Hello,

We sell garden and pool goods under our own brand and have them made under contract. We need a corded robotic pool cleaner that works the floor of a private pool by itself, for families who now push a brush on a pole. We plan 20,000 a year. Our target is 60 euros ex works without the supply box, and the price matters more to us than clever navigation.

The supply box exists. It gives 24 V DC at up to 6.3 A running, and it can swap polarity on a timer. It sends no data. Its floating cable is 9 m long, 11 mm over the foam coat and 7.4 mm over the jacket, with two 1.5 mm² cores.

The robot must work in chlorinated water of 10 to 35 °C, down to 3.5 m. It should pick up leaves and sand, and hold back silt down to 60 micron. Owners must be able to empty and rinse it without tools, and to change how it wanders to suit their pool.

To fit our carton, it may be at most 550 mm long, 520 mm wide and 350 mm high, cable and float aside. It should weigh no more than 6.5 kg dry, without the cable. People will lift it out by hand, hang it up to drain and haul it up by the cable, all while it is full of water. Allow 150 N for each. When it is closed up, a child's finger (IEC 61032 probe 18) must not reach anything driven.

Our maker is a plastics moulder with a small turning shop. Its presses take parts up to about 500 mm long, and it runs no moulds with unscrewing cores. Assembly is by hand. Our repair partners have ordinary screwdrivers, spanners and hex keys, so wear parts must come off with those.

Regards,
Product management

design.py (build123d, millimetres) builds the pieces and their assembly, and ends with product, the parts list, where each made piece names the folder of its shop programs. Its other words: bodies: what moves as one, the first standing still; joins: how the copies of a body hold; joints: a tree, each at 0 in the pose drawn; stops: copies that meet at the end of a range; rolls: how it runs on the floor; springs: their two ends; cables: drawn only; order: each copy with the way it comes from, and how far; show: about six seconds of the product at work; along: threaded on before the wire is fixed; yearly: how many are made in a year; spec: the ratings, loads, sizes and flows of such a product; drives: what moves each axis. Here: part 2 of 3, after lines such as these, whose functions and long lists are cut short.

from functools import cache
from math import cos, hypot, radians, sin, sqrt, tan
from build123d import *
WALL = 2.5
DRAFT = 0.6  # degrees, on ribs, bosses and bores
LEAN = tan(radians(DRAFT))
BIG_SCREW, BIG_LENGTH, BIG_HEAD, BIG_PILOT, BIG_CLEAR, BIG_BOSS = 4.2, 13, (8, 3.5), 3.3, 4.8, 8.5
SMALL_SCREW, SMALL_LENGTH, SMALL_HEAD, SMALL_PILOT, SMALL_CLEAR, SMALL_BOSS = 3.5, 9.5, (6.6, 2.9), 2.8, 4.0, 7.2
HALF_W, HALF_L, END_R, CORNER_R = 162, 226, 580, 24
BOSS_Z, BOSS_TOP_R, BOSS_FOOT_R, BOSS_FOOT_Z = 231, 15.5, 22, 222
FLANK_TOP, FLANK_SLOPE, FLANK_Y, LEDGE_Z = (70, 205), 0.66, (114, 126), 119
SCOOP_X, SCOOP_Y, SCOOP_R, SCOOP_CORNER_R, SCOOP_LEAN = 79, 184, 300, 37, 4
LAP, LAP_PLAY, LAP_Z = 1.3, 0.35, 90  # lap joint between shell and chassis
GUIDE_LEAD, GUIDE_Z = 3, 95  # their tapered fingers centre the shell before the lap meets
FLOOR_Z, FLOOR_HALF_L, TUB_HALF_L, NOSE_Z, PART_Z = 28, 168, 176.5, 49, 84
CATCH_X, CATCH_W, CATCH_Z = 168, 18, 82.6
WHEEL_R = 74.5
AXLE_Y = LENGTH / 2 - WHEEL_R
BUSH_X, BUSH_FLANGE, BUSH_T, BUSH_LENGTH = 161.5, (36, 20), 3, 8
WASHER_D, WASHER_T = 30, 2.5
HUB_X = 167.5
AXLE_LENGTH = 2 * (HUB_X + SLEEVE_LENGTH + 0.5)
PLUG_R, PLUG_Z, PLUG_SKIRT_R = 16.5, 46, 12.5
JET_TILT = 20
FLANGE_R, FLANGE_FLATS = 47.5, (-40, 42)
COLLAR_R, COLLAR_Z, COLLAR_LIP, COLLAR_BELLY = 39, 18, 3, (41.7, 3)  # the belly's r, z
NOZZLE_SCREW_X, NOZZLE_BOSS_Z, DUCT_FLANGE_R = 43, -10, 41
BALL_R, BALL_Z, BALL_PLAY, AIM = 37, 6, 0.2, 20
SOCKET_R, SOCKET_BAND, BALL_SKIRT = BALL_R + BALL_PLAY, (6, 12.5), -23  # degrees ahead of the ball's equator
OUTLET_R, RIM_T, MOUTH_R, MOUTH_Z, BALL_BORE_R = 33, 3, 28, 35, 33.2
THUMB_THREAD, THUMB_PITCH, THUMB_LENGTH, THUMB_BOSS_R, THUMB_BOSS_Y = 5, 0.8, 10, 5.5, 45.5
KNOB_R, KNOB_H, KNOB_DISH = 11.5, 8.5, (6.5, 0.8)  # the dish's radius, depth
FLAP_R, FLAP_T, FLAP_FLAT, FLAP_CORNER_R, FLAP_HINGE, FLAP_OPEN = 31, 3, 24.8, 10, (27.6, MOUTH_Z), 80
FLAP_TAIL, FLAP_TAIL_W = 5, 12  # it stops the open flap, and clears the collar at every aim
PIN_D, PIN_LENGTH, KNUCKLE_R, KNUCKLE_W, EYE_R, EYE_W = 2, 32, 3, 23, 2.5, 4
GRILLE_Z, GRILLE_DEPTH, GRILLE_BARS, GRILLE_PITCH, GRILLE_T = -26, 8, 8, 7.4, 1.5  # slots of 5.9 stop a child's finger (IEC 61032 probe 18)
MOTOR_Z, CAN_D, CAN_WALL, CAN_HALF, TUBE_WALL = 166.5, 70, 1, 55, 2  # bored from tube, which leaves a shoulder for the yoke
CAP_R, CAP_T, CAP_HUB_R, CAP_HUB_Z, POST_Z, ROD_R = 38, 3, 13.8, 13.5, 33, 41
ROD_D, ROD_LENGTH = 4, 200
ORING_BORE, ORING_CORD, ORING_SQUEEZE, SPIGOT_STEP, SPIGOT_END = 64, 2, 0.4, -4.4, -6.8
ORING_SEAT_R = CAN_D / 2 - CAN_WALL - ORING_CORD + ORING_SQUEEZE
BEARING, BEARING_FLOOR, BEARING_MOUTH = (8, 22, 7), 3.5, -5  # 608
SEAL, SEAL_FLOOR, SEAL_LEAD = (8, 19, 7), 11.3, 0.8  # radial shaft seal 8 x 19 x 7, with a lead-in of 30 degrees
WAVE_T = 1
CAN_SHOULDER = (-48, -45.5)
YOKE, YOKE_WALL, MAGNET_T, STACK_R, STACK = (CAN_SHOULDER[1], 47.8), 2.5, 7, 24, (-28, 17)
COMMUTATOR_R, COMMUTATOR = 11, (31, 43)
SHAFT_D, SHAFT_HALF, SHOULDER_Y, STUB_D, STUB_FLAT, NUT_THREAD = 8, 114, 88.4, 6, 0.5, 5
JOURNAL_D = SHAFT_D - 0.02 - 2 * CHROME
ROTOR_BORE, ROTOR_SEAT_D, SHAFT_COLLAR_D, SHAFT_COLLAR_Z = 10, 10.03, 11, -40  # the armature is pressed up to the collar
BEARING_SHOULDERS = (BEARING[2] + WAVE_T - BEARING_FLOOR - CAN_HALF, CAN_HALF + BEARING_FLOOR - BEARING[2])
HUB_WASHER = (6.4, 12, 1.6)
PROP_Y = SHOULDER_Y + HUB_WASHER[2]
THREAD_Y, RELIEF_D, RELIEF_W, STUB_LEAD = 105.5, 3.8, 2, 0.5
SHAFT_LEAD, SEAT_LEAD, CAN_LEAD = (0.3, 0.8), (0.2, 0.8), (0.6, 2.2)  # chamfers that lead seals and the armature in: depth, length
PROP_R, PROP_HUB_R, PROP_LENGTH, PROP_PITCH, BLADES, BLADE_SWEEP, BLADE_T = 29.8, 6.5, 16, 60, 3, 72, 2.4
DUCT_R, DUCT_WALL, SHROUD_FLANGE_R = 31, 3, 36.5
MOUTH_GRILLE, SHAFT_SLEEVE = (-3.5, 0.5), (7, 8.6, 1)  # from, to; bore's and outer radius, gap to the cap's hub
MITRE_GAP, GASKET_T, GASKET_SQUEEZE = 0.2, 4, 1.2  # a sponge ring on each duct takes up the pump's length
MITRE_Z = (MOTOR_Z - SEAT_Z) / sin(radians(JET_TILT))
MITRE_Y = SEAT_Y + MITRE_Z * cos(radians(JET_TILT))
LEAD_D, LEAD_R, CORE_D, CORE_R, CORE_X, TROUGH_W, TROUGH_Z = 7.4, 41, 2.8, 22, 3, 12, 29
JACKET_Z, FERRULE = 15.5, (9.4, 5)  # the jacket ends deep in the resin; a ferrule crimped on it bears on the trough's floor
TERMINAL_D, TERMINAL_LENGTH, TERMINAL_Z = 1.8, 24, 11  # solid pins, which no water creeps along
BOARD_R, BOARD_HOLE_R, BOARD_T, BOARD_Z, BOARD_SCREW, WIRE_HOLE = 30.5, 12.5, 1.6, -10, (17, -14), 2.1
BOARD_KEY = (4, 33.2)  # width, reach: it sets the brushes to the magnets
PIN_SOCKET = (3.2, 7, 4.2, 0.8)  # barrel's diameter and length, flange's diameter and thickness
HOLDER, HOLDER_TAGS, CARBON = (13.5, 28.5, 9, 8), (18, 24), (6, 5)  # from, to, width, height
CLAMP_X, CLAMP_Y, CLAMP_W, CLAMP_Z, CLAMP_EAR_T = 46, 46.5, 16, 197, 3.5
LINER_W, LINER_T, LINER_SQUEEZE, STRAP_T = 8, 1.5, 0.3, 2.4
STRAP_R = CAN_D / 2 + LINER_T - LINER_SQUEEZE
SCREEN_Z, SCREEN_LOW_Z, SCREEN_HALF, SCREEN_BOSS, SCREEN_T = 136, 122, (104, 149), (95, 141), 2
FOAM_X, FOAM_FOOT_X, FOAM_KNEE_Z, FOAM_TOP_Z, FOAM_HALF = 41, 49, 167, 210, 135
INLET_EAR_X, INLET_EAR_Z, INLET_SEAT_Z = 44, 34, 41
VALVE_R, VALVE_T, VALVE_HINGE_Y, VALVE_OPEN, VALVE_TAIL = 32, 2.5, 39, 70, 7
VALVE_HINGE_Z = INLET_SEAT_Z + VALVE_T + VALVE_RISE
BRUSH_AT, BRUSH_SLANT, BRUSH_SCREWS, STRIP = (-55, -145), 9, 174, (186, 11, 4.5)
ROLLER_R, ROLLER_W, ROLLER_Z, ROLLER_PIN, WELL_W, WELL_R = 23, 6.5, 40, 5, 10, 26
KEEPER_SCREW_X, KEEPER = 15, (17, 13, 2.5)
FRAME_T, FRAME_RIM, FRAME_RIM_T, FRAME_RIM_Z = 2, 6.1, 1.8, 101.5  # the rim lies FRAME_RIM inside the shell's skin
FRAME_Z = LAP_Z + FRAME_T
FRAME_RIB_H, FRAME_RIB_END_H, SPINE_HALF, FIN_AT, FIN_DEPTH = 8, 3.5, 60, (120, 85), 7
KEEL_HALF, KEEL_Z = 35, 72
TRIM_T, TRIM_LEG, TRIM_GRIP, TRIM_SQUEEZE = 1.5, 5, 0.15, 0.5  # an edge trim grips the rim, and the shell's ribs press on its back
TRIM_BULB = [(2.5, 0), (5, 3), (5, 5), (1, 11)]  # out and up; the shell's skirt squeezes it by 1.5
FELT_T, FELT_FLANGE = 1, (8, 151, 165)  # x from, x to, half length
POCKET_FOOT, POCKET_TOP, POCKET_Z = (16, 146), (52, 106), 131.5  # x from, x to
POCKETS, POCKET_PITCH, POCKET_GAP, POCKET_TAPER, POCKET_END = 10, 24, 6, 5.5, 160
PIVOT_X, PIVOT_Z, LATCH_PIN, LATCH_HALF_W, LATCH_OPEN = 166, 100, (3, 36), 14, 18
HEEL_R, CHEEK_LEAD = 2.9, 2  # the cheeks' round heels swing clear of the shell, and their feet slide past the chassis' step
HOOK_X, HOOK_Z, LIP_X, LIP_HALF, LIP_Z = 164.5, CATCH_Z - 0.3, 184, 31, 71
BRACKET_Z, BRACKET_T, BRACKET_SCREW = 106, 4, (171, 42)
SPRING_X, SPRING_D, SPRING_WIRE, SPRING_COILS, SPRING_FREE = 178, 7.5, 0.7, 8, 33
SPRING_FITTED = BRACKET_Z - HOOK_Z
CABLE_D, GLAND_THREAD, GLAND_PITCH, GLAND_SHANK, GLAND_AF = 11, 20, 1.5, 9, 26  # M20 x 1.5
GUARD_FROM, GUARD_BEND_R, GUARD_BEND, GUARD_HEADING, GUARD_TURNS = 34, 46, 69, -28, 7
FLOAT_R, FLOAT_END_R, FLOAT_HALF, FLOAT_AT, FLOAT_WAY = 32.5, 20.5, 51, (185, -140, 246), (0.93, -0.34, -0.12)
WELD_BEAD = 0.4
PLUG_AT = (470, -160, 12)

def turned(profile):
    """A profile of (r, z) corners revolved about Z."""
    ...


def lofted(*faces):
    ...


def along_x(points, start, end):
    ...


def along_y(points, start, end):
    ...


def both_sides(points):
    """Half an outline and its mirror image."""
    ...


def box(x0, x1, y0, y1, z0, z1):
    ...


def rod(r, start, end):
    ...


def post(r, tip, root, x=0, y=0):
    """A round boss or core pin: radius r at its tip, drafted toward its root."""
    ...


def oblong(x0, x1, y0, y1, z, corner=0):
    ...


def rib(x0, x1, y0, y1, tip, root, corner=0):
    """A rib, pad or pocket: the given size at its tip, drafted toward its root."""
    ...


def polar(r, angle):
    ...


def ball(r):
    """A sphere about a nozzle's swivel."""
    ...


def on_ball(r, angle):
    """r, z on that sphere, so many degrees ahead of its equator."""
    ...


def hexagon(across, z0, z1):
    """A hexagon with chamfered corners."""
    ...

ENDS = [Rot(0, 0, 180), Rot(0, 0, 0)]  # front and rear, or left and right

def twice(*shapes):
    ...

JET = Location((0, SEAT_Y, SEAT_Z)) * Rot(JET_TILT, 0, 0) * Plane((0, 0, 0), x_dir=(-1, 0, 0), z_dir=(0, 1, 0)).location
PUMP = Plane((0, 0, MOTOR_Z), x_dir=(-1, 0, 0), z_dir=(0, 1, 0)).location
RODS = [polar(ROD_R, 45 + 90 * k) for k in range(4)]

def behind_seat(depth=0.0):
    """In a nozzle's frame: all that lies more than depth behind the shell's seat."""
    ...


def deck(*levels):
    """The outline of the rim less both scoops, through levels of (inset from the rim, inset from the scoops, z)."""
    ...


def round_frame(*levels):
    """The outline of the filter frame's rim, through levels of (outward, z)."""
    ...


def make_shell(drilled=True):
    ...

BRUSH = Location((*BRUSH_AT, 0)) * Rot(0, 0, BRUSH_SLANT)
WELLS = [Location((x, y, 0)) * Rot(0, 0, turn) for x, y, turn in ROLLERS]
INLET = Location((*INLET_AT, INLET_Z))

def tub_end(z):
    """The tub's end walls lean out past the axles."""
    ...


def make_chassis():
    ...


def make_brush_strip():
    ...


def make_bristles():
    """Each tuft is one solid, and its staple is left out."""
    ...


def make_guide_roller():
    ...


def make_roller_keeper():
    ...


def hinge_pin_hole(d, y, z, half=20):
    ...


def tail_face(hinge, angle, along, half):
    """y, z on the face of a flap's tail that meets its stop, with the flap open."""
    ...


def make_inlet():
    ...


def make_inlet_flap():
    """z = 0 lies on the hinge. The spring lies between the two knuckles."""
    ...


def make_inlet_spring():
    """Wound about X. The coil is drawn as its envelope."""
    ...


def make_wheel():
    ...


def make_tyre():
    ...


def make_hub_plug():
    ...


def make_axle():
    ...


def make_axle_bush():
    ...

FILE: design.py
# ---------------------------------------------------------------- nozzles

def socket_bore():
    """A spherical band keeps the ball in; the cone ahead of it stops the outlet's neck."""
    low, middle, high = [on_ball(SOCKET_R, angle) for angle in (SOCKET_BAND[0], sum(SOCKET_BAND) / 2, SOCKET_BAND[1])]
    room, mouth = COLLAR_BELLY[0] - WALL, high[0] + (COLLAR_Z + 1 - high[1]) * tan(radians(AIM))
    with BuildPart() as bore:
        with BuildSketch(Plane.XZ):
            with BuildLine():
                ThreePointArc(low, middle, high)
                Polyline(high, (mouth, COLLAR_Z + 1), (0, COLLAR_Z + 1), (0, -20), (room + 0.2, -20), (room - 0.05, COLLAR_BELLY[1]), (room - 0.6, low[1] - 2), low)
            make_face()
        revolve(axis=Axis.Z)
        add(rib(-THUMB_THREAD, THUMB_THREAD, SOCKET_R + 0.2, 50, BALL_Z - THUMB_THREAD, low[1] + 0.5, 1), mode=Mode.SUBTRACT)  # a pad under the thread
    return bore.part


def make_nozzle_collar(hole=THUMB_THREAD):
    """The front half of the ball's socket."""
    (belly, belly_z), lip_z = COLLAR_BELLY, COLLAR_Z - COLLAR_LIP
    with BuildPart() as collar:
        with BuildSketch(Plane.XZ) as section:
            with BuildLine():
                TangentArc((belly, belly_z), (COLLAR_R + 0.2, lip_z), tangent=(-LEAN, 1))
                Polyline((COLLAR_R + 0.2, lip_z), (COLLAR_R, COLLAR_Z), (0, COLLAR_Z), (0, -12), (belly + LEAN * (belly_z + 12), -12), (belly, belly_z))
            make_face()
            fillet(section.vertices().group_by(Axis.Y)[-1].sort_by(Axis.X)[-1], 0.7)
        revolve(axis=Axis.Z)
        add(behind_seat(-1), mode=Mode.SUBTRACT)
        add(behind_seat(-WALL) - behind_seat())
        fillet([e for e in collar.edges() if e.geom_type != GeomType.LINE and abs(e.bounding_box().max.X - belly) < 1 and e.bounding_box().size.Z > 1], 2)
        add(rod(FLANGE_R, (0, 0, -20), (0, 0, 20)) & rib(-60, 60, *FLANGE_FLATS, 20, -20), mode=Mode.INTERSECT)
        add(post(THUMB_BOSS_R, THUMB_BOSS_Y, SOCKET_R + 1).moved(Location((0, 0, BALL_Z)) * Rot(-90, 0, 0)))
        for s in (-1, 1):  # bosses that pass through the shell
            add(post(SMALL_BOSS / 2, NOZZLE_BOSS_Z, 1.2, s * NOZZLE_SCREW_X))
            add(post(SMALL_PILOT / 2 - 0.05, -0.5, NOZZLE_BOSS_Z - 1, s * NOZZLE_SCREW_X), mode=Mode.SUBTRACT)
        add(socket_bore(), mode=Mode.SUBTRACT)
        add(rod(hole / 2, (0, 25, BALL_Z), (0, 50, BALL_Z)), mode=Mode.SUBTRACT)
    return collar.part


DUCT_END = Location((0, 0, MITRE_Z)) * Rot(JET_TILT / 2, 0, 0) * Location((0, 0, GASKET_T - GASKET_SQUEEZE - MITRE_GAP))


def make_duct():
    """The rear half of the ball's socket, and the grille. Its cups take the collar's bosses."""
    outer, cup = DUCT_R + DUCT_WALL, SMALL_BOSS / 2 + 0.25
    with BuildPart() as duct:
        add(post(outer + 0.2, -60, 0))
        add(ball(SOCKET_R + WALL))
        add(post(DUCT_FLANGE_R - 0.3, -20, 10) - behind_seat(2 * WALL))
        for s in (-1, 1):
            add(post(cup + 1.9, NOZZLE_BOSS_Z - WALL, 0, s * NOZZLE_SCREW_X))
            add(rib(s * (outer + 2) - 2.5, s * (outer + 2) + 2.5, -1.1, 1.1, NOZZLE_BOSS_Z - WALL + 0.5, 0))
        add(behind_seat(WALL), mode=Mode.INTERSECT)
        add([ball(SOCKET_R) & rod(50, (0, 0, -18), (0, 0, 10)), post(DUCT_R, GRILLE_Z, 0), post(DUCT_R, GRILLE_Z, -61)], mode=Mode.SUBTRACT)
        for s in (-1, 1):
            add([post(cup, NOZZLE_BOSS_Z, 1, s * NOZZLE_SCREW_X), rod(SMALL_CLEAR / 2, (s * NOZZLE_SCREW_X, 0, -20), (s * NOZZLE_SCREW_X, 0, 0))], mode=Mode.SUBTRACT)
        bar = along_y(both_sides([(GRILLE_T / 2 - 0.15, GRILLE_Z - GRILLE_DEPTH / 2), (GRILLE_T / 2, GRILLE_Z), (GRILLE_T / 2 - 0.15, GRILLE_Z + GRILLE_DEPTH / 2)]), -40, 40)
        bars = [bar.moved(at) for at in GridLocations(GRILLE_PITCH, 0, GRILLE_BARS, 1).local_locations] + [bar.moved(Rot(0, 0, 90))]
        add([bar & rod(DUCT_R + 1, (0, 0, -60), (0, 0, 0)) for bar in bars])
        add(box(-50, 50, -50, 50, -40, 0).moved(DUCT_END), mode=Mode.SUBTRACT)
    return duct.part


def make_duct_gasket():
    """Drawn at its free thickness."""
    return ring(2 * DUCT_R, 2 * (DUCT_R + GASKET_T), GASKET_T)


NECK_R, NECK_Z = on_ball(BALL_R, SOCKET_BAND[1] + AIM)


def tail_pocket():
    """The room of the flap's knuckle, with the stop of its tail."""
    near, far = [tail_face(FLAP_HINGE, FLAP_OPEN, along, FLAP_T / 2) for along in (KNUCKLE_R + 0.1, FLAP_TAIL + 0.4)]
    clear, half = FLAP_HINGE[0] - KNUCKLE_R - 0.3, PIN_LENGTH / 2 - EYE_W - 0.15
    return along_x([(clear - 0.1, 40), (clear, near[1]), near, far, (45, far[1]), (45, 40)], -20, 20) & rib(-half, half, 20, 46, far[1] - 1, 41)


def make_outlet():
    """A hollow ball with a short neck. The thumb screw's tip bears on the ball."""
    y, z = FLAP_HINGE
    bore, inner, skirt = MOUTH_R + 0.6, BALL_R - 2.8, on_ball(BALL_R, BALL_SKIRT)
    knee, throat = [(r, BALL_Z + sqrt(inner ** 2 - r ** 2)) for r in (BALL_BORE_R - 0.25, bore)]
    with BuildPart() as outlet:
        with BuildSketch(Plane.XZ):
            with BuildLine():
                ThreePointArc(skirt, (BALL_R, BALL_Z), (NECK_R, NECK_Z))
                Polyline((NECK_R, NECK_Z), (NECK_R, MOUTH_Z - RIM_T), (OUTLET_R, MOUTH_Z - RIM_T / 2), (OUTLET_R, MOUTH_Z - 0.5), (OUTLET_R - 0.5, MOUTH_Z),
                         (MOUTH_R, MOUTH_Z), (MOUTH_R, MOUTH_Z - 1.5), (bore - 0.1, MOUTH_Z - 3), throat)
                RadiusArc(throat, knee, inner)
                Polyline(knee, (BALL_BORE_R, skirt[1]), skirt)
            make_face()
        revolve(axis=Axis.Z)
        # the mouth is flat at the top, where the hinge lies
        for reach, low in ((30, MOUTH_Z - 2), (KNUCKLE_W / 2 + 1.8, MOUTH_Z - FLAP_TAIL - 1.8)):
            add(rod(NECK_R - 0.5, (0, 0, low), (0, 0, MOUTH_Z)) & rib(-reach, reach, FLAP_FLAT - 2.5 + LEAN * (MOUTH_Z - low), 40, low, MOUTH_Z))
        for x in (-PIN_LENGTH / 2, PIN_LENGTH / 2 - EYE_W):
            add(rod(EYE_R, (x, y, z), (x + EYE_W, y, z)))
        add(tail_pocket(), mode=Mode.SUBTRACT)
        add(hinge_pin_hole(PIN_D - 0.05, y, z), mode=Mode.SUBTRACT)
    return outlet.part


def make_outlet_flap():
    y, half = FLAP_HINGE[0], KNUCKLE_W / 2
    with BuildPart() as flap:
        with BuildSketch() as disc:
            Circle(FLAP_R)
            with Locations((0, FLAP_FLAT)):
                Rectangle(2 * FLAP_R, 10, align=(Align.CENTER, Align.MIN), mode=Mode.SUBTRACT)
            fillet(disc.vertices().group_by(Axis.Y)[-1], FLAP_CORNER_R)
        extrude(amount=FLAP_T)
        fillet(flap.edges().group_by(Axis.Z)[-1], 1.2)
        add(box(-half, half, FLAP_FLAT - 2, y, 0, FLAP_T - 0.1))
        add(box(-FLAP_TAIL_W / 2, FLAP_TAIL_W / 2, y, y + FLAP_TAIL, -FLAP_T / 2, FLAP_T / 2))
        add(hinge_pin_hole(2 * KNUCKLE_R, y, 0, half))
        add(hinge_pin_hole(PIN_D + 0.3, y, 0), mode=Mode.SUBTRACT)
    return flap.part


def make_thumb_screw():
    with BuildPart() as screw:
        with BuildSketch(Plane.XY.offset(THUMB_LENGTH)) as lobes:
            Circle(KNOB_R)
            with PolarLocations(KNOB_R + 2.4, 6, 30):
                Circle(4, mode=Mode.SUBTRACT)
            fillet(lobes.vertices(), 1.5)
        extrude(amount=KNOB_H)
        chamfer(screw.edges().group_by(Axis.Z)[-1], 0.7)
        with Locations((0, 0, THUMB_LENGTH + KNOB_H)):
            Cylinder(KNOB_DISH[0], 2 * KNOB_DISH[1], mode=Mode.SUBTRACT)
        add(turned([(0, 0), (THUMB_THREAD / 2 - 0.4, 0), (THUMB_THREAD / 2, 0.4), (THUMB_THREAD / 2, THUMB_LENGTH), (0, THUMB_LENGTH)]))
    return screw.part


# ---------------------------------------------------------------- pump

def make_motor_can():
    outer, inner = CAN_D / 2, CAN_D / 2 - CAN_WALL
    lead, length = CAN_LEAD
    with BuildPart() as can:
        add(turned([(outer, -CAN_HALF), (outer, CAN_HALF), (inner + lead, CAN_HALF), (inner, CAN_HALF - length), (inner, length - CAN_HALF), (inner + lead, -CAN_HALF)]))
        add(turned([(r, z) for r, heights in ((outer, CAN_SHOULDER), (outer - TUBE_WALL, CAN_SHOULDER[::-1])) for z in heights]))
    return can.part


def cap_bore(stock):
    bearing, seal = BEARING[1] / 2 - stock, SEAL[1] / 2 - stock
    mouth, lead = (0, 0) if stock else (0.5, SEAL_LEAD * tan(radians(30)))
    return turned([(0, -12), (bearing + mouth, -12), (bearing + mouth, BEARING_MOUTH), (bearing, BEARING_MOUTH + 0.5), (bearing - stock / 3, BEARING_FLOOR),
                   (seal + lead, BEARING_FLOOR), (seal - stock / 30, BEARING_FLOOR + SEAL_LEAD), (seal - stock / 3, SEAL_FLOOR), (6, SEAL_FLOOR), (6, 20), (0, 20)])


def trough(grow, low):
    """The potting trough of the cable cap."""
    return rib(-TROUGH_W / 2 - grow, TROUGH_W / 2 + grow, CORE_R - 4.5 - grow, LEAD_R + TROUGH_W / 2 + grow, *((TROUGH_Z, low) if grow else (low, TROUGH_Z)), 3 + grow)


def make_motor_cap(cable=False, stock=0.0):
    """z = 0 lies on the can's end. stock is what the moulding leaves in the bores."""
    register, seat = CAN_D / 2 - CAN_WALL - 0.1, ORING_SEAT_R
    with BuildPart() as cap:
        with BuildSketch() as flange:
            Circle(CAP_R)
            with Locations(*RODS):
                Circle(6)
            fillet(flange.vertices(), 2)
        extrude(amount=CAP_T, taper=1)
        add(turned([(seat - 2.6, 0), (register, 0), (register, SPIGOT_STEP), (seat, SPIGOT_STEP), (seat, SPIGOT_END + 0.4), (seat - 0.4, SPIGOT_END), (seat - 2.4, SPIGOT_END)]))
        add(turned([(0, BEARING_MOUTH), (CAP_HUB_R, BEARING_MOUTH), (CAP_HUB_R + 0.1, 0), (CAP_HUB_R + 0.1, 5), (CAP_HUB_R - 1.4, 7), (CAP_HUB_R - 1.5, CAP_HUB_Z - 1.5), (CAP_HUB_R - 3, CAP_HUB_Z), (0, CAP_HUB_Z)]))
        add([post(4.5, POST_Z, CAP_T, x, y) for x, y in RODS])
        gusset = rib(CAP_HUB_R - 2.5, ROD_R - 3.5, -0.9, 0.9, 11.8, CAP_T - 1)
        add([gusset.moved(Rot(0, 0, 45 + 90 * k)) for k in range(4)])
        if cable:
            add(trough(2, 0))
            add(trough(0, CAP_T), mode=Mode.SUBTRACT)
            add([rod(LEAD_D / 2 + 0.1, (0, LEAD_R, -1), (0, LEAD_R, 4)), *[rod(TERMINAL_D / 2 - 0.025, (s * CORE_X, CORE_R, -1), (s * CORE_X, CORE_R, 4)) for s in (-1, 1)]], mode=Mode.SUBTRACT)
            for s in (-1, 1):
                add(post(SMALL_BOSS / 2, BOARD_Z, 1, s * BOARD_SCREW[0], BOARD_SCREW[1]))
                add(post(SMALL_PILOT / 2, -0.5, BOARD_Z - 1, s * BOARD_SCREW[0], BOARD_SCREW[1]), mode=Mode.SUBTRACT)
        add([post(ROD_D / 2 + 0.2, POST_Z + 1, -1, x, y) for x, y in RODS], mode=Mode.SUBTRACT)
        add(cap_bore(stock), mode=Mode.SUBTRACT)
    return cap.part


def make_cable_cap(stock=0.0):
    return make_motor_cap(True, stock)


def make_potting():
    """It grips the jacket, and covers the cores and their soldered ends."""
    loop = (LEAD_R - CORE_R) / 2
    with BuildPart() as potting:
        add(trough(0, CAP_T))
        add([rod(LEAD_D / 2, (0, LEAD_R, 0), (0, LEAD_R, JACKET_Z)), rod(FERRULE[0] / 2, (0, LEAD_R, 0), (0, LEAD_R, CAP_T + FERRULE[1]))], mode=Mode.SUBTRACT)
        for s in (-1, 1):
            way = Vector(s * (CORE_X - CORE_D / 2 - 0.3), -2 * loop, 0)
            torus = Solid.make_torus(way.length / 2, CORE_D / 2 + 0.15, Plane(Vector(s * CORE_X, CORE_R, JACKET_Z) - way / 2, z_dir=way.cross(Vector(0, 0, 1))))
            add(torus & box(-10, 10, 0, 60, JACKET_Z - 0.5, TROUGH_Z), mode=Mode.SUBTRACT)
            add([rod(r, (s * CORE_X, CORE_R, low), (s * CORE_X, CORE_R, JACKET_Z + 0.5)) for r, low in ((CORE_D / 2 + 0.25, TERMINAL_Z), (TERMINAL_D / 2, 0))], mode=Mode.SUBTRACT)
    return potting.part


def make_suppressor_board():
    """It carries the brushes, and its hole passes over the bearing, so that the cap comes off again."""
    with BuildPart() as board:
        with BuildSketch():
            Circle(BOARD_R)
            Rectangle(*BOARD_KEY, align=(Align.CENTER, Align.MAX))
            Circle(BOARD_HOLE_R, mode=Mode.SUBTRACT)
            for s in (-1, 1):
                with Locations((s * BOARD_SCREW[0], BOARD_SCREW[1])):
                    Circle(SMALL_CLEAR / 2, mode=Mode.SUBTRACT)
                with Locations((s * CORE_X, CORE_R)):
                    Circle(PIN_SOCKET[0] / 2 + 0.1, mode=Mode.SUBTRACT)
                with Locations(*[(s * x, 0) for x in HOLDER_TAGS]):
                    Circle(WIRE_HOLE / 2, mode=Mode.SUBTRACT)
        extrude(amount=BOARD_T)
    return board.part


def make_brush_holder():
    """A brass box with its carbon and spring, and two solder tags. z = 0 lies on the board's underside."""
    (near, far, width, height), (carbon_w, carbon_h) = HOLDER, CARBON
    with BuildPart() as holder:
        add(box(near, far, -width / 2, width / 2, -height, 0))
        add(box(COMMUTATOR_R - 1, near, -carbon_w / 2, carbon_w / 2, -(height + carbon_h) / 2, -(height - carbon_h) / 2))
        Cylinder(COMMUTATOR_R + 0.05, 3 * height, mode=Mode.SUBTRACT)
        add([rod(WIRE_HOLE / 2 - 0.1, (x, 0, 0), (x, 0, BOARD_T + 1.5)) for x in HOLDER_TAGS])
    return holder.part


def make_pin_socket():
    """It is soldered into the board and plugs onto a terminal pin. Its spring is drawn as the pin holds it open. z = 0 lies on the board's underside."""
    barrel, length, flange, height = PIN_SOCKET
    bore = TERMINAL_D / 2
    with BuildPart() as socket:
        add(turned([(bore, -height), (flange / 2, -height), (flange / 2, 0), (barrel / 2, 0), (barrel / 2, length), (bore + 0.3, length), (bore, length - 0.3)]))
    return socket.part


def make_stator():
    """Steel yoke with two ferrite magnets, and a notch for the board's key."""
    outer = CAN_D / 2 - CAN_WALL - 0.05
    inner, (low, high), notch = outer - YOKE_WALL, YOKE, BOARD_KEY[0] / 2 + 0.2
    with BuildPart() as stator:
        add(turned([(inner, low), (outer - 0.4, low), (outer, low + 0.4), (outer, high), (inner + 0.5, high), (inner, high - 0.5)]))
        with BuildSketch(Plane.XY.offset(STACK[0] - 2)):
            Circle(inner)
            Circle(inner - MAGNET_T, mode=Mode.SUBTRACT)
            Rectangle(22, 2 * outer, mode=Mode.SUBTRACT)
        extrude(amount=STACK[1] - STACK[0] + 4)
        add(box(-notch, notch, -outer - 1, -inner + 1, CAN_HALF + BOARD_Z - BOARD_T - 1, high + 1), mode=Mode.SUBTRACT)
    return stator.part


def make_armature():
    """Twelve slots, the winding's heads and the commutator. The motor's maker stacks and winds it on the pump shaft,
    then skims the commutator and balances the rotor on the journals; here it is pressed on in one."""
    (low, high), (start, end) = STACK, COMMUTATOR
    with BuildPart() as armature:
        with BuildSketch(Plane.XY.offset(low)):
            Circle(STACK_R)
            with PolarLocations(STACK_R, 12):
                Rectangle(4, 2, mode=Mode.SUBTRACT)
        extrude(amount=high - low)
        add(turned([(0, SHAFT_COLLAR_Z), (7, SHAFT_COLLAR_Z), (7, low - 9), (16, low - 9), (21, low - 5), (21, high + 4), (16, high + 7),
                    (COMMUTATOR_R, start), (COMMUTATOR_R, end - 0.5), (COMMUTATOR_R - 0.5, end), (0, end)]))
        Cylinder(ROTOR_BORE / 2, 2 * SHAFT_HALF, mode=Mode.SUBTRACT)
    return armature.part


def make_pump_shaft():
    r, stub, thread = JOURNAL_D / 2, STUB_D / 2, NUT_THREAD / 2
    (front, rear), seat, collar = BEARING_SHOULDERS, ROTOR_SEAT_D / 2, SHAFT_COLLAR_D / 2
    middle = [(r, front), (collar, front), (collar, SHAFT_COLLAR_Z), (seat, SHAFT_COLLAR_Z), (seat, rear - SEAT_LEAD[1]), (seat - SEAT_LEAD[0], rear), (r, rear)]
    half = [(r, SHOULDER_Y - SHAFT_LEAD[1]), (r - SHAFT_LEAD[0], SHOULDER_Y),
            (stub, SHOULDER_Y), (stub, THREAD_Y - RELIEF_W - STUB_LEAD), (stub - STUB_LEAD, THREAD_Y - RELIEF_W), (RELIEF_D / 2, THREAD_Y - RELIEF_W), (RELIEF_D / 2, THREAD_Y),
            (thread, THREAD_Y), (thread, SHAFT_HALF - 0.6), (thread - 0.6, SHAFT_HALF), (0, SHAFT_HALF)]
    with BuildPart() as shaft:
        add(turned([*middle, *half, *[(x, -z) for x, z in reversed(half)]]))
        flat = box(-5, 5, stub - STUB_FLAT, 5, PROP_Y + 1, THREAD_Y - 1)
        add([flat, flat.moved(Rot(0, 180, 0))], mode=Mode.SUBTRACT)
    return shaft.part


def helicoid(angles, heights, below, above, reach):
    """A screw surface between two angles, with a thickness below and above it."""
    return Solid.make_loft([Wire.make_polygon([(*polar(r, a), z + dz) for r, dz in ((3.5, -b), (reach, -b), (reach, t), (3.5, t))])
                            for a, z, b, t in zip(angles, heights, below, above)])


BLADE_ANGLES = [BLADE_SWEEP * (k / 6 - 0.5) for k in range(7)]
BLADE_HEIGHTS = [PROP_LENGTH / 2 - 0.5 + a * PROP_PITCH / 360 for a in BLADE_ANGLES]


def make_propeller():
    """Right-handed, and the same on both shaft ends."""
    half = [BLADE_T / 2 * (1 - 0.4 * (2 * a / BLADE_SWEEP) ** 2) for a in BLADE_ANGLES]
    with BuildSketch(Plane.XY.offset(-5)) as outline:
        Circle(PROP_R)
        Polygon((0, 0), polar(60, 1 - BLADE_SWEEP / 2), polar(60, BLADE_SWEEP / 2 - 1), align=None, mode=Mode.INTERSECT)
        fillet(outline.vertices().group_by(Axis.X)[-1], 6)
    blade = helicoid(BLADE_ANGLES, BLADE_HEIGHTS, half, half, PROP_R + 2) & Solid.extrude(outline.face(), (0, 0, 30))
    with BuildPart() as propeller:
        add(turned([(0, 0), (PROP_HUB_R, 0), (PROP_HUB_R + 0.12, PROP_LENGTH / 2), (PROP_HUB_R, PROP_LENGTH), (0, PROP_LENGTH)]))
        with PolarLocations(0, BLADES):
            add(blade)
        bore, waist = STUB_D / 2 + 0.02, PROP_LENGTH / 2
        flat = along_x([(bore - STUB_FLAT + 0.07, 2), (bore - STUB_FLAT, waist), (bore - STUB_FLAT + 0.1, PROP_LENGTH + 1), (5, PROP_LENGTH + 1), (5, 2)], -5, 5)
        add(turned([(0, 0), (bore + 0.45, 0), (bore + 0.09, 0.4), (bore, waist), (bore + 0.09, PROP_LENGTH), (0, PROP_LENGTH)]) - flat, mode=Mode.SUBTRACT)
    return propeller.part


def make_shroud():
    """The ring round a propeller. z = 0 lies on the cap's posts."""
    with BuildPart() as shroud:
        with BuildSketch() as flange:
            Circle(SHROUD_FLANGE_R)
            with Locations(*RODS):
                Circle(6)
            fillet(flange.vertices(), 2)
            with Locations(*RODS):
                Circle(ROD_D / 2 + 0.25, mode=Mode.SUBTRACT)
        extrude(amount=CAP_T)
        (low, high), (bore, outer, gap) = MOUTH_GRILLE, SHAFT_SLEEVE
        add([post(DUCT_R + DUCT_WALL - 0.1, 32, 1), post(DUCT_R + DUCT_WALL, low, 1)])
        # the bore widens both ways from the grille's downstream face, where the mould's halves meet
        add(turned([(0, low), (DUCT_R + 2, low), (DUCT_R + 0.6, low + 2), (DUCT_R - 0.1, high), (DUCT_R + 0.25, 33), (0, 33)]), mode=Mode.SUBTRACT)
        add(box(-50, 50, -50, 50, -MITRE_GAP, 40).moved(Location((0, 0, MITRE_Y - CAN_HALF - POST_Z)) * Rot(-JET_TILT / 2, 0, 0)), mode=Mode.SUBTRACT)
        # with the shell off, a grille and a sleeve round the shaft keep fingers off all that turns
        foot = CAP_HUB_Z + gap - POST_Z
        bar = along_y(both_sides([(GRILLE_T / 2 - 0.05, low), (GRILLE_T / 2, high)]), -40, 40)
        bars = [bar.moved(at) for at in GridLocations(GRILLE_PITCH, 0, GRILLE_BARS, 1).local_locations] + [bar.moved(Rot(0, 0, 90))]
        add(post(outer, foot, high))
        add([bar & rod(DUCT_R + 2.5, (0, 0, low - 1), (0, 0, high + 1)) for bar in bars])
        add(post(bore, high + 1, foot - 1), mode=Mode.SUBTRACT)
    return shroud.part

def stirrup(w):
    """The room inside a motor clamp, grown by w. Its edges lean 3 degrees."""
    r, top, half = STRAP_R + w, CLAMP_Z - MOTOR_Z, CLAMP_W / 2 - 0.1
    with BuildPart() as room:
        with BuildSketch(Plane.XZ):
            with BuildLine():
                ThreePointArc((-r, 0), (0, -r), (r, 0))
                Polyline((r, 0), (r + 0.35, top + 1), (-r - 0.35, top + 1), (-r, 0))
            make_face()
        extrude(amount=10, both=True)
        if w:
            add(along_x(both_sides([(half - 70 * tan(radians(3)), top - 70), (half, top)]), -60, 60), mode=Mode.INTERSECT)
    return room.part


def make_motor_clamp():
    """A strap that goes onto the can before the tie rods, and pulls it into the shell's saddle. z = 0 is the motor's axis."""
    with BuildPart() as clamp:
        add(stirrup(STRAP_T))
        with BuildSketch(Plane.XY.offset(CLAMP_Z - MOTOR_Z - CLAMP_EAR_T)):
            SlotCenterToCenter(2 * CLAMP_X, CLAMP_W)
        extrude(amount=CLAMP_EAR_T, taper=-DRAFT)
        add([post(BIG_CLEAR / 2, 20, 40, s * CLAMP_X) for s in (-1, 1)], mode=Mode.SUBTRACT)
        add(stirrup(0), mode=Mode.SUBTRACT)
    return clamp.part


def make_clamp_liner():
    """Drawn at its free thickness."""
    with BuildPart() as liner:
        with BuildSketch(Plane.XZ):
            Circle(STRAP_R)
            Circle(STRAP_R - LINER_T, mode=Mode.SUBTRACT)
            Polygon((0, 0), polar(200, -165), polar(200, -15), align=None, mode=Mode.INTERSECT)
        extrude(amount=LINER_W / 2, both=True)
    return liner.part


def screen_section(lift, low):
    """All that lies under the screen's section, lifted."""
    return along_y(both_sides([(SCREEN_HALF[0] + 60, low), (SCREEN_HALF[0] + 60, SCREEN_Z + lift), (48 - lift * 0.55, SCREEN_Z + lift), (40 - lift * 0.55, SCREEN_LOW_Z + lift)]), -200, 200)


def make_motor_screen():
    x, y = SCREEN_HALF
    with BuildPart() as screen:
        add(screen_section(SCREEN_T, 100) - screen_section(0, 90))
        add(rib(-x, x, -y, y, SCREEN_LOW_Z - 1, SCREEN_Z + SCREEN_T + 1, 6), mode=Mode.INTERSECT)
        add(twice(*[rib(FOAM_X - 1.6, FOAM_X - 0.3, s * 90 - 15, s * 90 + 15, SCREEN_Z + 7, SCREEN_LOW_Z + SCREEN_T + 0.2) for s in (-1, 1)]))  # ribs keep the foam in its place
        add(twice(*[rib(FOAM_FOOT_X - 1, FOAM_FOOT_X + 13, s * (FOAM_HALF + 1) - 0.6, s * (FOAM_HALF + 1) + 0.6, SCREEN_Z + 7, SCREEN_Z + 1) for s in (-1, 1)]))
        add(twice(rib(-8, 8, CLAMP_Y - 0.7, CLAMP_Y + 0.7, MOTOR_Z - STRAP_R - STRAP_T - 0.3, SCREEN_LOW_Z + 1)))  # pads pass the filter's lift on to the motor
        with Locations((0, 0, SCREEN_LOW_Z)):
            with GridLocations(36, 10, 2, 29):
                Box(30, 6, 3 * SCREEN_T, mode=Mode.SUBTRACT)
        with Locations((-75, 0, SCREEN_Z), (75, 0, SCREEN_Z)):
            with GridLocations(0, 20, 1, 13):
                Box(40, 12, 3 * SCREEN_T, mode=Mode.SUBTRACT)
        with Locations((0, 0, SCREEN_Z)):
            with GridLocations(2 * SCREEN_BOSS[0], 2 * SCREEN_BOSS[1], 2, 2):
                Cylinder(BIG_CLEAR / 2, 3 * SCREEN_T, mode=Mode.SUBTRACT)
    return screen.part


def foam_section():
    """x, z: it stands on the screen, steps round the clamps' screws, and follows the shell's flank up to the roof."""
    wall = lambda z: (FLANK_TOP[0] + FLANK_SLOPE * (FLANK_TOP[1] - z) - WALL * hypot(1, FLANK_SLOPE) - 0.3, z)
    low, step, ear = SCREEN_Z + SCREEN_T, CLAMP_Z - 7.5, CLAMP_X + CLAMP_W / 2 + 1
    return [(FOAM_X, low), (FOAM_FOOT_X, low), (FOAM_FOOT_X + 3, FOAM_KNEE_Z - 3), wall(FOAM_KNEE_Z), wall(FOAM_TOP_Z - 7), (ear + 4, FOAM_TOP_Z), (ear, FOAM_TOP_Z), (ear, step), (FOAM_X, step)]


def make_trim_foam():
    with BuildPart() as foam:
        with BuildSketch(Plane.XZ):
            Polygon(*foam_section(), align=None)
        extrude(amount=FOAM_HALF, both=True)
    return foam.part


# ---------------------------------------------------------------- filter

def pocket_spans():
    """y from, to of the pockets of one bag. The wide one gives the inlet's flap room to open."""
    small = [(POCKET_END - POCKET_PITCH * (k + 1) + POCKET_GAP, POCKET_END - POCKET_PITCH * k) for k in range(POCKETS)]
    return [*small, (-POCKET_END, POCKET_END - POCKET_PITCH * POCKETS)]


def pockets(w):
    """The pockets of one bag as solids, w inside their skin. z = 0 is the frame's underside."""
    height, slope = POCKET_Z - LAP_Z, (POCKET_FOOT[1] - POCKET_TOP[1]) / (POCKET_Z - LAP_Z)

    def level(y0, y1, z):
        x0, x1 = [foot + (top - foot) * z / height for foot, top in zip(POCKET_FOOT, POCKET_TOP)]
        across, along = w * hypot(1, slope), w + POCKET_TAPER * z / height
        return oblong(x0 + across, x1 - across, y0 + along, y1 - along, z, 3 - w)
    return [lofted(level(*span, -FELT_T / 2 - w), level(*span, height - w)) for span in pocket_spans()]


def make_filter_frame():
    """A lid on the tub, with a slot for each pocket; tapered fins centre it. Its spine bears up against the motor screen.
    It is lifted off the tub by the spine, or pulled out of the shell by the keel."""
    edge, scoop = LAP + LAP_PLAY + 0.25, WALL + 1.8
    bars = [y0 - POCKET_GAP / 2 for y0, _ in pocket_spans()] + [POCKET_END + POCKET_GAP / 2]
    top, fin = FRAME_Z + FRAME_RIB_H, lambda x: lofted(oblong(x - 6, x - GUIDE_LEAD - 1, -0.7, 0.7, LAP_Z - FIN_DEPTH), oblong(x - 6.1, x, -0.8, 0.8, LAP_Z))
    side, end = HALF_W - 0.5 - WALL - 0.3, tub_end(LAP_Z) - WALL - 0.4
    ends, reach = FRAME_Z + FRAME_RIB_END_H, (HALF_W - FRAME_RIM - 1, SCOOP_Y - FRAME_RIM - 1.5)
    spine = along_x(both_sides([(reach[1] + 1, LAP_Z + 1), (reach[1] + 1, ends), (reach[1] - 5, ends), (SPINE_HALF, SCREEN_LOW_Z - 0.3)]), -5, 5)
    bar = along_y([(0, LAP_Z + 1), (reach[0] + 1, LAP_Z + 1), (reach[0] + 1, ends), (reach[0] - 5, ends), (reach[0] - 30, top), (0, top)], -200, 200)
    with BuildPart() as frame:
        add(round_frame((0, FRAME_Z - 1), (0, FRAME_RIM_Z)))
        add(round_frame((-FRAME_RIM_T - 0.1, FRAME_Z - 2), (-FRAME_RIM_T + 0.25, FRAME_RIM_Z + 1)), mode=Mode.SUBTRACT)
        add(deck((edge, scoop, LAP_Z), (edge + 0.02, scoop + 0.02, LAP_Z + 1), (edge + 1, scoop + 1, FRAME_Z)))
        add(rib(-0.8, 0.8, -reach[1], reach[1], SCREEN_LOW_Z, LAP_Z) & spine)
        add(twice(*[rib(0, reach[0], y - 0.65, y + 0.65, top + 1, FRAME_Z - 1) & bar for y in bars]))
        add(twice(*[Solid.extrude(oblong(POCKET_FOOT[0] - 0.3, POCKET_FOOT[1] + 0.3, y0 - 0.3, y1 + 0.3, LAP_Z - 1, 3), (0, 0, FRAME_T + 2)) for y0, y1 in pocket_spans()]), mode=Mode.SUBTRACT)
        add(twice(*[fin(side).moved(Location((0, s * FIN_AT[1], 0))) for s in (-1, 1)], *[fin(end).moved(Location((s * FIN_AT[0], 0, 0)) * Rot(0, 0, 90)) for s in (-1, 1)]))
        add([rib(-0.8, 0.8, -KEEL_HALF, KEEL_HALF, KEEL_Z, LAP_Z), post(2, KEEL_Z, LAP_Z)])  # the keel, with the stub of the sprue
    return frame.part


def make_frame_seal():
    """Pushed onto the frame's rim, and mitred at the scoops. It is drawn free; its bulb seals on the shell's skirt, whatever play the latches leave."""
    top, leg = FRAME_RIM_Z + TRIM_T, -FRAME_RIM_T - TRIM_T
    with BuildPart() as seal:
        add(round_frame(*[(out, FRAME_Z + up) for out, up in TRIM_BULB]))
        add(round_frame((-TRIM_GRIP, FRAME_Z - 1), (-TRIM_GRIP, top - TRIM_T - TRIM_LEG)), mode=Mode.SUBTRACT)
        add(round_frame((-TRIM_GRIP, FRAME_Z), (-TRIM_GRIP, FRAME_RIM_Z)) - round_frame((2 * TRIM_GRIP - FRAME_RIM_T, FRAME_Z - 1), (2 * TRIM_GRIP - FRAME_RIM_T, top)), mode=Mode.SUBTRACT)
        add(round_frame((leg, FRAME_Z), (leg, top + 1)), mode=Mode.SUBTRACT)
    return seal.part


def make_filter_bag():
    """Its flange is welded under the frame, round every pocket. z = 0 is the frame's underside."""
    x0, x1, half = FELT_FLANGE
    with BuildPart() as bag:
        add(box(x0, x1, -half, half, -FELT_T, 0))
        add(pockets(0))
        add(pockets(FELT_T), mode=Mode.SUBTRACT)
    return bag.part


# ---------------------------------------------------------------- latches

def make_latch():
    """Pressing the lip up swings the hook out from under the chassis' catch, until the lip meets the bulge."""
    shelf, inner = HOOK_Z - 3, LATCH_HALF_W - 3
    with BuildSketch() as lip:
        with BuildLine():
            ThreePointArc((LIP_X - 9, -LIP_HALF), (LIP_X, 0), (LIP_X - 9, LIP_HALF))
            Polyline((LIP_X - 9, LIP_HALF), (CATCH_X + 2, LATCH_HALF_W), (CATCH_X + 2, -LATCH_HALF_W), (LIP_X - 9, -LIP_HALF))
        make_face()
    bow = (LIP_HALF ** 2 + 9 ** 2) / (2 * 9)
    with BuildPart() as latch:
        add(Solid.extrude(lip.face().moved(Location((0, 0, shelf))), (0, 0, 3)))
        add((post(bow - 0.2, LIP_Z, shelf, LIP_X - bow) - post(bow - 2.7, shelf, LIP_Z - 1, LIP_X - bow)) & rib(LIP_X - 12, LIP_X + 1, 5 - LIP_HALF, LIP_HALF - 5, LIP_Z, shelf))
        add(along_y([(HOOK_X, HOOK_Z), (HOOK_X, HOOK_Z - 0.6), (CATCH_X, shelf), (CATCH_X + 4, shelf), (CATCH_X + 4, HOOK_Z)], -CATCH_W / 2, CATCH_W / 2))
        add(rib(CATCH_X + 0.1, CATCH_X + 2.5, -inner - 1, inner + 1, PIVOT_Z - 5, shelf))
        for y in (-LATCH_HALF_W, inner):
            with BuildPart(mode=Mode.PRIVATE) as cheek:
                add(rib(PIVOT_X - HEEL_R, CATCH_X + 3.3, y + 0.2, y + 2.8, PIVOT_Z + 3.3, shelf))
                fillet(cheek.edges().group_by(Axis.Z)[-1].sort_by(Axis.X)[0], HEEL_R)
                chamfer(cheek.edges().group_by(Axis.Z)[0].sort_by(Axis.X)[0], CHEEK_LEAD)
            add(cheek.part)
        add(post(SPRING_D / 2 - SPRING_WIRE - 0.9, HOOK_Z + 3, HOOK_Z - 1, SPRING_X))
        add(rod(LATCH_PIN[0] / 2 + 0.1, (PIVOT_X, -20, PIVOT_Z), (PIVOT_X, 20, PIVOT_Z)), mode=Mode.SUBTRACT)
    return latch.part


def make_latch_bracket():
    x, y = BRACKET_SCREW
    with BuildPart() as bracket:
        with BuildSketch(Plane.XY.offset(BRACKET_Z)):
            with Locations((x, 0)):
                SlotCenterToCenter(2 * y, 14, rotation=90)
                with Locations((2, 0)):
                    RectangleRounded(20.4, 50, 2)
                with GridLocations(0, 2 * y, 1, 2):
                    Circle(BIG_CLEAR / 2, mode=Mode.SUBTRACT)
        extrude(amount=BRACKET_T)
        for side in (-LATCH_PIN[1] / 2, LATCH_PIN[1] / 2 - 3.5):
            add(rib(PIVOT_X - 3, PIVOT_X + 4.5, side, side + 3.5, PIVOT_Z - 4, BRACKET_Z + 1))
        add(post(SPRING_D / 2 - SPRING_WIRE - 0.9, BRACKET_Z - 3, BRACKET_Z + 1, SPRING_X))
        add(rod(LATCH_PIN[0] / 2 - 0.025, (PIVOT_X, -20, PIVOT_Z), (PIVOT_X, 20, PIVOT_Z)), mode=Mode.SUBTRACT)
    return bracket.part


def make_latch_spring():
    """The coil is drawn as its envelope."""
    return ring(SPRING_D - 2 * SPRING_WIRE, SPRING_D, SPRING_FITTED)


# ---------------------------------------------------------------- cable fittings

def float_form(w):
    with BuildPart() as form:
        with BuildSketch(Plane.XZ) as section:
            with BuildLine():
                TangentArc((FLOAT_R - w, 0), (FLOAT_END_R - w * 0.7, FLOAT_HALF - w), tangent=(-0.02, 1))
                Polyline((FLOAT_END_R - w * 0.7, FLOAT_HALF - w), (0, FLOAT_HALF - w), (0, 0), (FLOAT_R - w, 0))
            make_face()
            fillet(section.vertices().group_by(Axis.Y)[-1].sort_by(Axis.X)[-1], 7 - w)
        revolve(axis=Axis.Z)
    return form.part


def make_float_half(tongue=True):
    """The halves are welded ultrasonically at the rim and at the tube round the cable. They are drawn before the two beads melt and the seam shuts."""
    bore, joint = CABLE_D / 2 + 0.2, FLOAT_R - WALL / 2
    with BuildPart() as half:
        add(float_form(0))
        add(float_form(WALL), mode=Mode.SUBTRACT)
        add(post(bore + 2, 0, FLOAT_HALF - 1))
        add(post(bore, -1, FLOAT_HALF + 1), mode=Mode.SUBTRACT)
        if tongue:
            add(turned([(FLOAT_R - WALL, 0), (joint, 0), (joint - 0.1, -2), (FLOAT_R - WALL, -2)]))
            for r in (bore + 1, FLOAT_R - WALL / 4):
                add(turned([(r - WELD_BEAD, 0), (r - 0.1, -WELD_BEAD), (r + 0.1, -WELD_BEAD), (r + WELD_BEAD, 0)]))
        else:
            add(turned([(FLOAT_R - 4, 0), (joint + 0.05, 0), (joint - 0.05, 2), (FLOAT_R - 4, 2)]), mode=Mode.SUBTRACT)
    return half.part


def make_float_socket_half():
    return make_float_half(False)


def make_cable_tie():
    with BuildPart() as tie:
        add(ring(CABLE_D, CABLE_D + 4.5, 4.8))
        add(box(CABLE_D / 2 + 1, CABLE_D / 2 + 8.5, -3.5, 3.5, 0, 5.5))
    return tie.part


def guard(angle):
    """A place on the bent centre line of the gland's spiral guard."""
    return Location((GUARD_BEND_R, 0, GUARD_FROM)) * Rot(0, angle, 0) * Location((-GUARD_BEND_R, 0, 0))


def make_gland():
    """The guard's spiral is drawn as rings."""
    bore, step = CABLE_D / 2 + 0.25, GUARD_BEND / (GUARD_TURNS + 1)
    bent = lambda r, a, b: Solid.revolve(Face(Wire.make_circle(r)).moved(guard(a)), b - a, Axis((GUARD_BEND_R, 0, GUARD_FROM), (0, 1, 0)))
    with BuildPart() as gland:
        add(turned([(0, -GLAND_SHANK), (GLAND_THREAD / 2 - 0.8, -GLAND_SHANK), (GLAND_THREAD / 2, 0.8 - GLAND_SHANK), (GLAND_THREAD / 2, 0), (12, 0), (12, 24),
                    (12.5, 24), (12.2, 29), (11, GUARD_FROM - 3), (0, GUARD_FROM - 3)]))
        add([hexagon(GLAND_AF, 0, 7), hexagon(GLAND_AF + 0.5, 8, 24)])
        add(bent(7.2, -6, GUARD_BEND - 2))
        for k in range(GUARD_TURNS):
            r = 12 - 0.25 * k
            add(turned([(0, -2.1), (r - 0.7, -1.7), (r, -1), (r, 1), (r - 0.7, 1.7), (0, 2.1)]).moved(guard(step * (k + 0.2)) * Rot(8, 0, 0)))
        add(turned([(0, -7), (9.5, -7), (10, -6.3), (9.8, 0.3), (9, 1), (0, 1)]).moved(guard(GUARD_BEND)))
        add(rod(bore + 0.7, (0, 0, -GLAND_SHANK), (0, 0, GUARD_FROM - 4)), mode=Mode.SUBTRACT)
        add(bent(bore, -7, GUARD_BEND + 4), mode=Mode.SUBTRACT)
    return gland.part


def make_supply_plug():
    """Keyed, with two pins and a screw nut."""
    with BuildPart() as plug:
        add(turned([(0, 0), (7.5, 0), (8, 12), (10, 16), (10, 34), (12, 34), (12, 50), (8.5, 50), (8.5, 57), (7, 57), (7, 46), (0, 46)]))
        add([rod(1.25, (s * 3, 0, 45), (s * 3, 0, 55)) for s in (-1, 1)])
        add(box(-1, 1, 5.5, 7.5, 45, 56))
    return plug.part


# ---------------------------------------------------------------- standard parts

def ring(bore, outside, height):
    with BuildPart() as part:
        with BuildSketch():
            Circle(outside / 2)
            Circle(bore / 2, mode=Mode.SUBTRACT)
        extrude(amount=height)
    return part.part


def make_tapping_screw(d, length, head):
    r, h = head[0] / 2, head[1]
    with BuildPart() as screw:
        add(turned([(0, -length), (d / 10, -length), (d / 2, 0.8 * d - length), (d / 2, 0), (r, 0), (r, 0.55 * h), (0.65 * r, h), (0, h)]))
        with Locations((0, 0, h)):
            with PolarLocations(0, 2, 0, 180):
                Box(r, 0.8, h, mode=Mode.SUBTRACT)
    return screw.part


def make_axle_screw():
    with BuildPart() as screw:
        add(turned([(0, -10), (1.5, -10), (2, -9.5), (2, 0), (3.8, 0), (3.8, 0.35), (3.3, 1.1), (1.55, 2.2), (0, 2.2)]))
        with BuildSketch(Plane.XY.offset(0.8)):
            RegularPolygon(1.25, 6, major_radius=False)
        extrude(amount=3, mode=Mode.SUBTRACT)
    return screw.part


def make_lock_nut(d, across, body, height):
    with BuildPart() as nut:
        add(hexagon(across, 0, body))
        add(turned([(0, body), (across / 2 - 0.25, body), (across / 2 - 0.8, height), (0, height)]))
        Cylinder(d / 2, 3 * height, mode=Mode.SUBTRACT)
    return nut.part


def make_pin(d, length):
    """The knurl on its outer end is rolled up 0.25 over the pin and bites into the eye; it is drawn flush."""
    with BuildPart() as pin:
        Cylinder(d / 2, length, align=(Align.CENTER, Align.CENTER, Align.MIN))
        chamfer(pin.edges().filter_by(GeomType.CIRCLE), d / 10)
        with BuildSketch(Plane.XY.offset(length - 3.4)):
            with PolarLocations(d / 2, 10):
                Rectangle(d / 12, d / 12, rotation=45)
        extrude(amount=4, mode=Mode.SUBTRACT)
    return pin.part


def make_tie_rod():
    with BuildPart() as bar:
        Cylinder(ROD_D / 2, ROD_LENGTH, align=(Align.CENTER, Align.CENTER, Align.MAX))
        chamfer(bar.edges().filter_by(GeomType.CIRCLE), 0.45)
    return bar.part


def make_o_ring():
    with BuildPart() as seal:
        Torus(ORING_SEAT_R + ORING_CORD / 2, ORING_CORD / 2)
    return seal.part


def make_shaft_seal():
    """Its open side and spring face the water."""
    shaft, outer, h = SEAL[0] / 2, SEAL[1] / 2 + 0.1, SEAL[2]
    with BuildPart() as seal:
        add(turned([(shaft, 0), (outer, 0), (outer, h - 0.6), (outer - 0.4, h), (outer - 1.6, h), (outer - 1.6, 1.8), (shaft + 1.8, 1.8), (shaft + 2, h - 1), (shaft + 0.6, h - 1), (shaft - 0.15, h - 2), (shaft + 0.6, 1.5)]))
    return seal.part


# ---------------------------------------------------------------- places

NOZZLES = [end * JET for end in ENDS]
MOTOR_ENDS = [end * PUMP for end in ENDS]
CAPS = [end * Pos(0, 0, CAN_HALF) for end in MOTOR_ENDS]
INLETS = [end * INLET for end in ENDS]
BRUSHES = [end * BRUSH * Pos(0, 0, FLOOR_Z) for end in reversed(ENDS)]
CORNERS = [end * Plane((0, s * AXLE_Y, WHEEL_R), x_dir=(0, 1, 0), z_dir=(1, 0, 0)).location
           for end, s in ((ENDS[0], 1), (ENDS[1], -1), (ENDS[0], -1), (ENDS[1], 1))]  # front left, front right, rear left, rear right
DOWN, ACROSS = Rot(180, 0, 0), Rot(0, 90, 0)
GLAND = Pos(0, 0, BOSS_Z) * Rot(0, 0, GUARD_HEADING)
FLOAT = Plane(FLOAT_AT, z_dir=FLOAT_WAY, x_dir=Vector(FLOAT_WAY).cross(Vector(0, 0, -1))).location
PLUG = Plane(PLUG_AT, z_dir=(0, 1, 0)).location
BEARINGS = [CAPS[0] * Pos(0, 0, BEARING_FLOOR - BEARING[2] - WAVE_T), CAPS[1] * Pos(0, 0, BEARING_FLOOR - BEARING[2])]
VALVE_PIN = Pos(-PIN_LENGTH / 2, VALVE_HINGE_Y, VALVE_HINGE_Z) * ACROSS
FLAP_PIN = Pos(-PIN_LENGTH / 2, *FLAP_HINGE) * ACROSS

if __name__ == "__main__":
    wheel, tyre, hub_plug, axle, bush = make_wheel(), make_tyre(), make_hub_plug(), make_axle(), make_axle_bush()
    strip, bristles, roller, keeper, inlet, valve = make_brush_strip(), make_bristles(), make_guide_roller(), make_roller_keeper(), make_inlet(), make_inlet_flap()
    collar, duct, outlet, flap, thumb = make_nozzle_collar(), make_duct(), make_outlet(), make_outlet_flap(), make_thumb_screw()
    propeller, shroud, clamp, liner, foam, bag = make_propeller(), make_shroud(), make_motor_clamp(), make_clamp_liner(), make_trim_foam(), make_filter_bag()
    valve_spring, gasket, holder, terminal = make_inlet_spring(), make_duct_gasket(), make_brush_holder(), make_pin(TERMINAL_D, TERMINAL_LENGTH)
    pin_socket = make_pin_socket()
    latch, bracket, spring, tie = make_latch(), make_latch_bracket(), make_latch_spring(), make_cable_tie()
    big, small = make_tapping_screw(BIG_SCREW, BIG_LENGTH, BIG_HEAD), make_tapping_screw(SMALL_SCREW, SMALL_LENGTH, SMALL_HEAD)
    hinge_pin, latch_pin, tie_rod, axle_screw = make_pin(PIN_D, PIN_LENGTH), make_pin(*LATCH_PIN), make_tie_rod(), make_axle_screw()
    rod_nut, shaft_nut = make_lock_nut(ROD_D, 7, 3.2, 5), make_lock_nut(NUT_THREAD, 8, 4.7, 6.2)
    thrust_washer, axle_washer, shaft_washer, hub_washer = ring(8.4, WASHER_D, WASHER_T), ring(4.3, 12, 1), ring(5.3, 10, 1), ring(*HUB_WASHER)
    o_ring, shaft_seal, inner_ring, outer_ring = make_o_ring(), make_shaft_seal(), ring(BEARING[0], 12.5, BEARING[2]), ring(12.7, *BEARING[1:])

    assembly = Compound(children=[
        Pos() * make_chassis(),  # Chassis-1
        *[at * inlet for at in INLETS],  # Inlet
        *[at * Pos(s * INLET_EAR_X, 0, INLET_EAR_Z + WALL) * big for at in INLETS for s in (-1, 1)],  # Inlet screw
        *[at * Pos(0, 0, VALVE_HINGE_Z) * valve for at in INLETS],  # Inlet flap
        *[at * Pos(0, VALVE_HINGE_Y, VALVE_HINGE_Z) * valve_spring for at in INLETS],  # Inlet spring
        *[at * VALVE_PIN * hinge_pin for at in INLETS],  # Inlet pin
        *[at * strip for at in BRUSHES],  # Brush strip
        *[at * bristles for at in BRUSHES],  # Bristles
        *[at * Pos(s * BRUSH_SCREWS / 2, 0, STRIP[2] - WALL) * DOWN * small for at in BRUSHES for s in (-1, 1)],  # Brush screw
        *[at * Pos(0, 0, ROLLER_Z) * ACROSS * roller for at in WELLS],  # Guide roller
        *[at * Pos(0, 0, ROLLER_Z) * keeper for at in WELLS],  # Roller keeper
        *[at * Pos(KEEPER_SCREW_X, 0, ROLLER_Z - KEEPER[2] / 2) * DOWN * small for at in WELLS],  # Keeper screw
        *[at * Pos(0, 0, BUSH_X) * bush for at in CORNERS],  # Axle bush
        *[Pos(0, s * AXLE_Y, WHEEL_R) * ACROSS * axle for s in (-1, 1)],  # Axle
        *[at * Pos(0, 0, BUSH_X + BUSH_T + 0.2) * thrust_washer for at in CORNERS],  # Thrust washer
        *[at * Pos(0, 0, HUB_X) * wheel for at in CORNERS],  # Wheel
        *[at * Pos(0, 0, HUB_X) * tyre for at in CORNERS],  # Tyre
        *[at * Pos(0, 0, AXLE_LENGTH / 2) * axle_washer for at in CORNERS],  # Axle washer
        *[at * Pos(0, 0, AXLE_LENGTH / 2 + 1) * axle_screw for at in CORNERS],  # Axle screw
        *[at * Pos(0, 0, HUB_X + PLUG_Z - 2.5) * hub_plug for at in CORNERS],  # Hub plug
        *[end * Pos(0, 0, LAP_Z) * bag for end in ENDS],  # Filter bag
        Pos() * make_filter_frame(),  # Filter frame-1
        Pos() * make_frame_seal(),  # Frame seal-1
        Pos() * make_shell(),  # Shell-1
        *[at * collar for at in NOZZLES],  # Nozzle collar
        *[at * duct for at in NOZZLES],  # Duct
        *[at * DUCT_END * DOWN * gasket for at in NOZZLES],  # Duct gasket
        *[at * Pos(s * NOZZLE_SCREW_X, 0, NOZZLE_BOSS_Z - WALL) * DOWN * small for at in NOZZLES for s in (-1, 1)],  # Duct screw
        *[at * outlet for at in NOZZLES],  # Outlet
        *[at * Pos(0, 0, MOUTH_Z) * flap for at in NOZZLES],  # Outlet flap
        *[at * FLAP_PIN * hinge_pin for at in NOZZLES],  # Outlet pin
        *[at * Pos(0, BALL_R, BALL_Z) * Rot(-90, 0, 0) * thumb for at in NOZZLES],  # Thumb screw
        PUMP * make_motor_can(),  # Motor can-1
        PUMP * make_stator(),  # Motor stator-1
        PUMP * make_armature(),  # Motor armature-1
        PUMP * make_pump_shaft(),  # Pump shaft-1
        CAPS[0] * make_motor_cap(),  # Motor cap-1
        CAPS[1] * make_cable_cap(),  # Cable cap-1
        CAPS[1] * make_potting(),  # Potting-1
        CAPS[1] * Pos(0, 0, BOARD_Z - BOARD_T) * make_suppressor_board(),  # Suppressor board-1
        *[CAPS[1] * Pos(0, 0, BOARD_Z - BOARD_T) * end * holder for end in ENDS],  # Brush holder
        *[CAPS[1] * Pos(s * CORE_X, CORE_R, BOARD_Z - BOARD_T) * pin_socket for s in (-1, 1)],  # Pin socket
        *[CAPS[1] * Pos(s * BOARD_SCREW[0], BOARD_SCREW[1], BOARD_Z - BOARD_T) * DOWN * small for s in (-1, 1)],  # Board screw
        *[CAPS[1] * Pos(s * CORE_X, CORE_R, TERMINAL_Z - TERMINAL_LENGTH) * terminal for s in (-1, 1)],  # Terminal pin
        CAPS[1] * Pos(0, LEAD_R, CAP_T) * ring(LEAD_D, *FERRULE),  # Cable ferrule-1
        *[at * Pos(0, 0, SPIGOT_END + ORING_CORD / 2 + 0.1) * o_ring for at in CAPS],  # Cap O-ring
        *[at * Pos(0, 0, SEAL_FLOOR - SEAL[2]) * shaft_seal for at in CAPS],  # Shaft seal
        *[at * outer_ring for at in BEARINGS],  # Bearing outer ring
        *[at * inner_ring for at in BEARINGS],  # Bearing inner ring
        CAPS[0] * Pos(0, 0, BEARING_FLOOR - WAVE_T) * ring(17, 21.7, WAVE_T),  # Wave washer-1
        *[at * Pos(0, 0, POST_Z) * shroud for at in CAPS],  # Shroud
        *[PUMP * Pos(x, y, ROD_LENGTH / 2) * tie_rod for x, y in RODS],  # Tie rod
        *[at * Pos(x, y, POST_Z + CAP_T) * rod_nut for at in CAPS for x, y in RODS],  # Rod nut
        *[at * Pos(0, 0, SHOULDER_Y) * hub_washer for at in MOTOR_ENDS],  # Shoulder washer
        *[at * Pos(0, 0, PROP_Y) * propeller for at in MOTOR_ENDS],  # Propeller
        *[at * Pos(0, 0, PROP_Y + PROP_LENGTH) * shaft_washer for at in MOTOR_ENDS],  # Propeller washer
        *[at * Pos(0, 0, PROP_Y + PROP_LENGTH + 1) * shaft_nut for at in MOTOR_ENDS],  # Propeller nut
        *[end * Pos(0, CLAMP_Y, MOTOR_Z) * clamp for end in ENDS],  # Motor clamp
        *[end * Pos(0, CLAMP_Y, MOTOR_Z) * liner for end in ENDS],  # Clamp liner
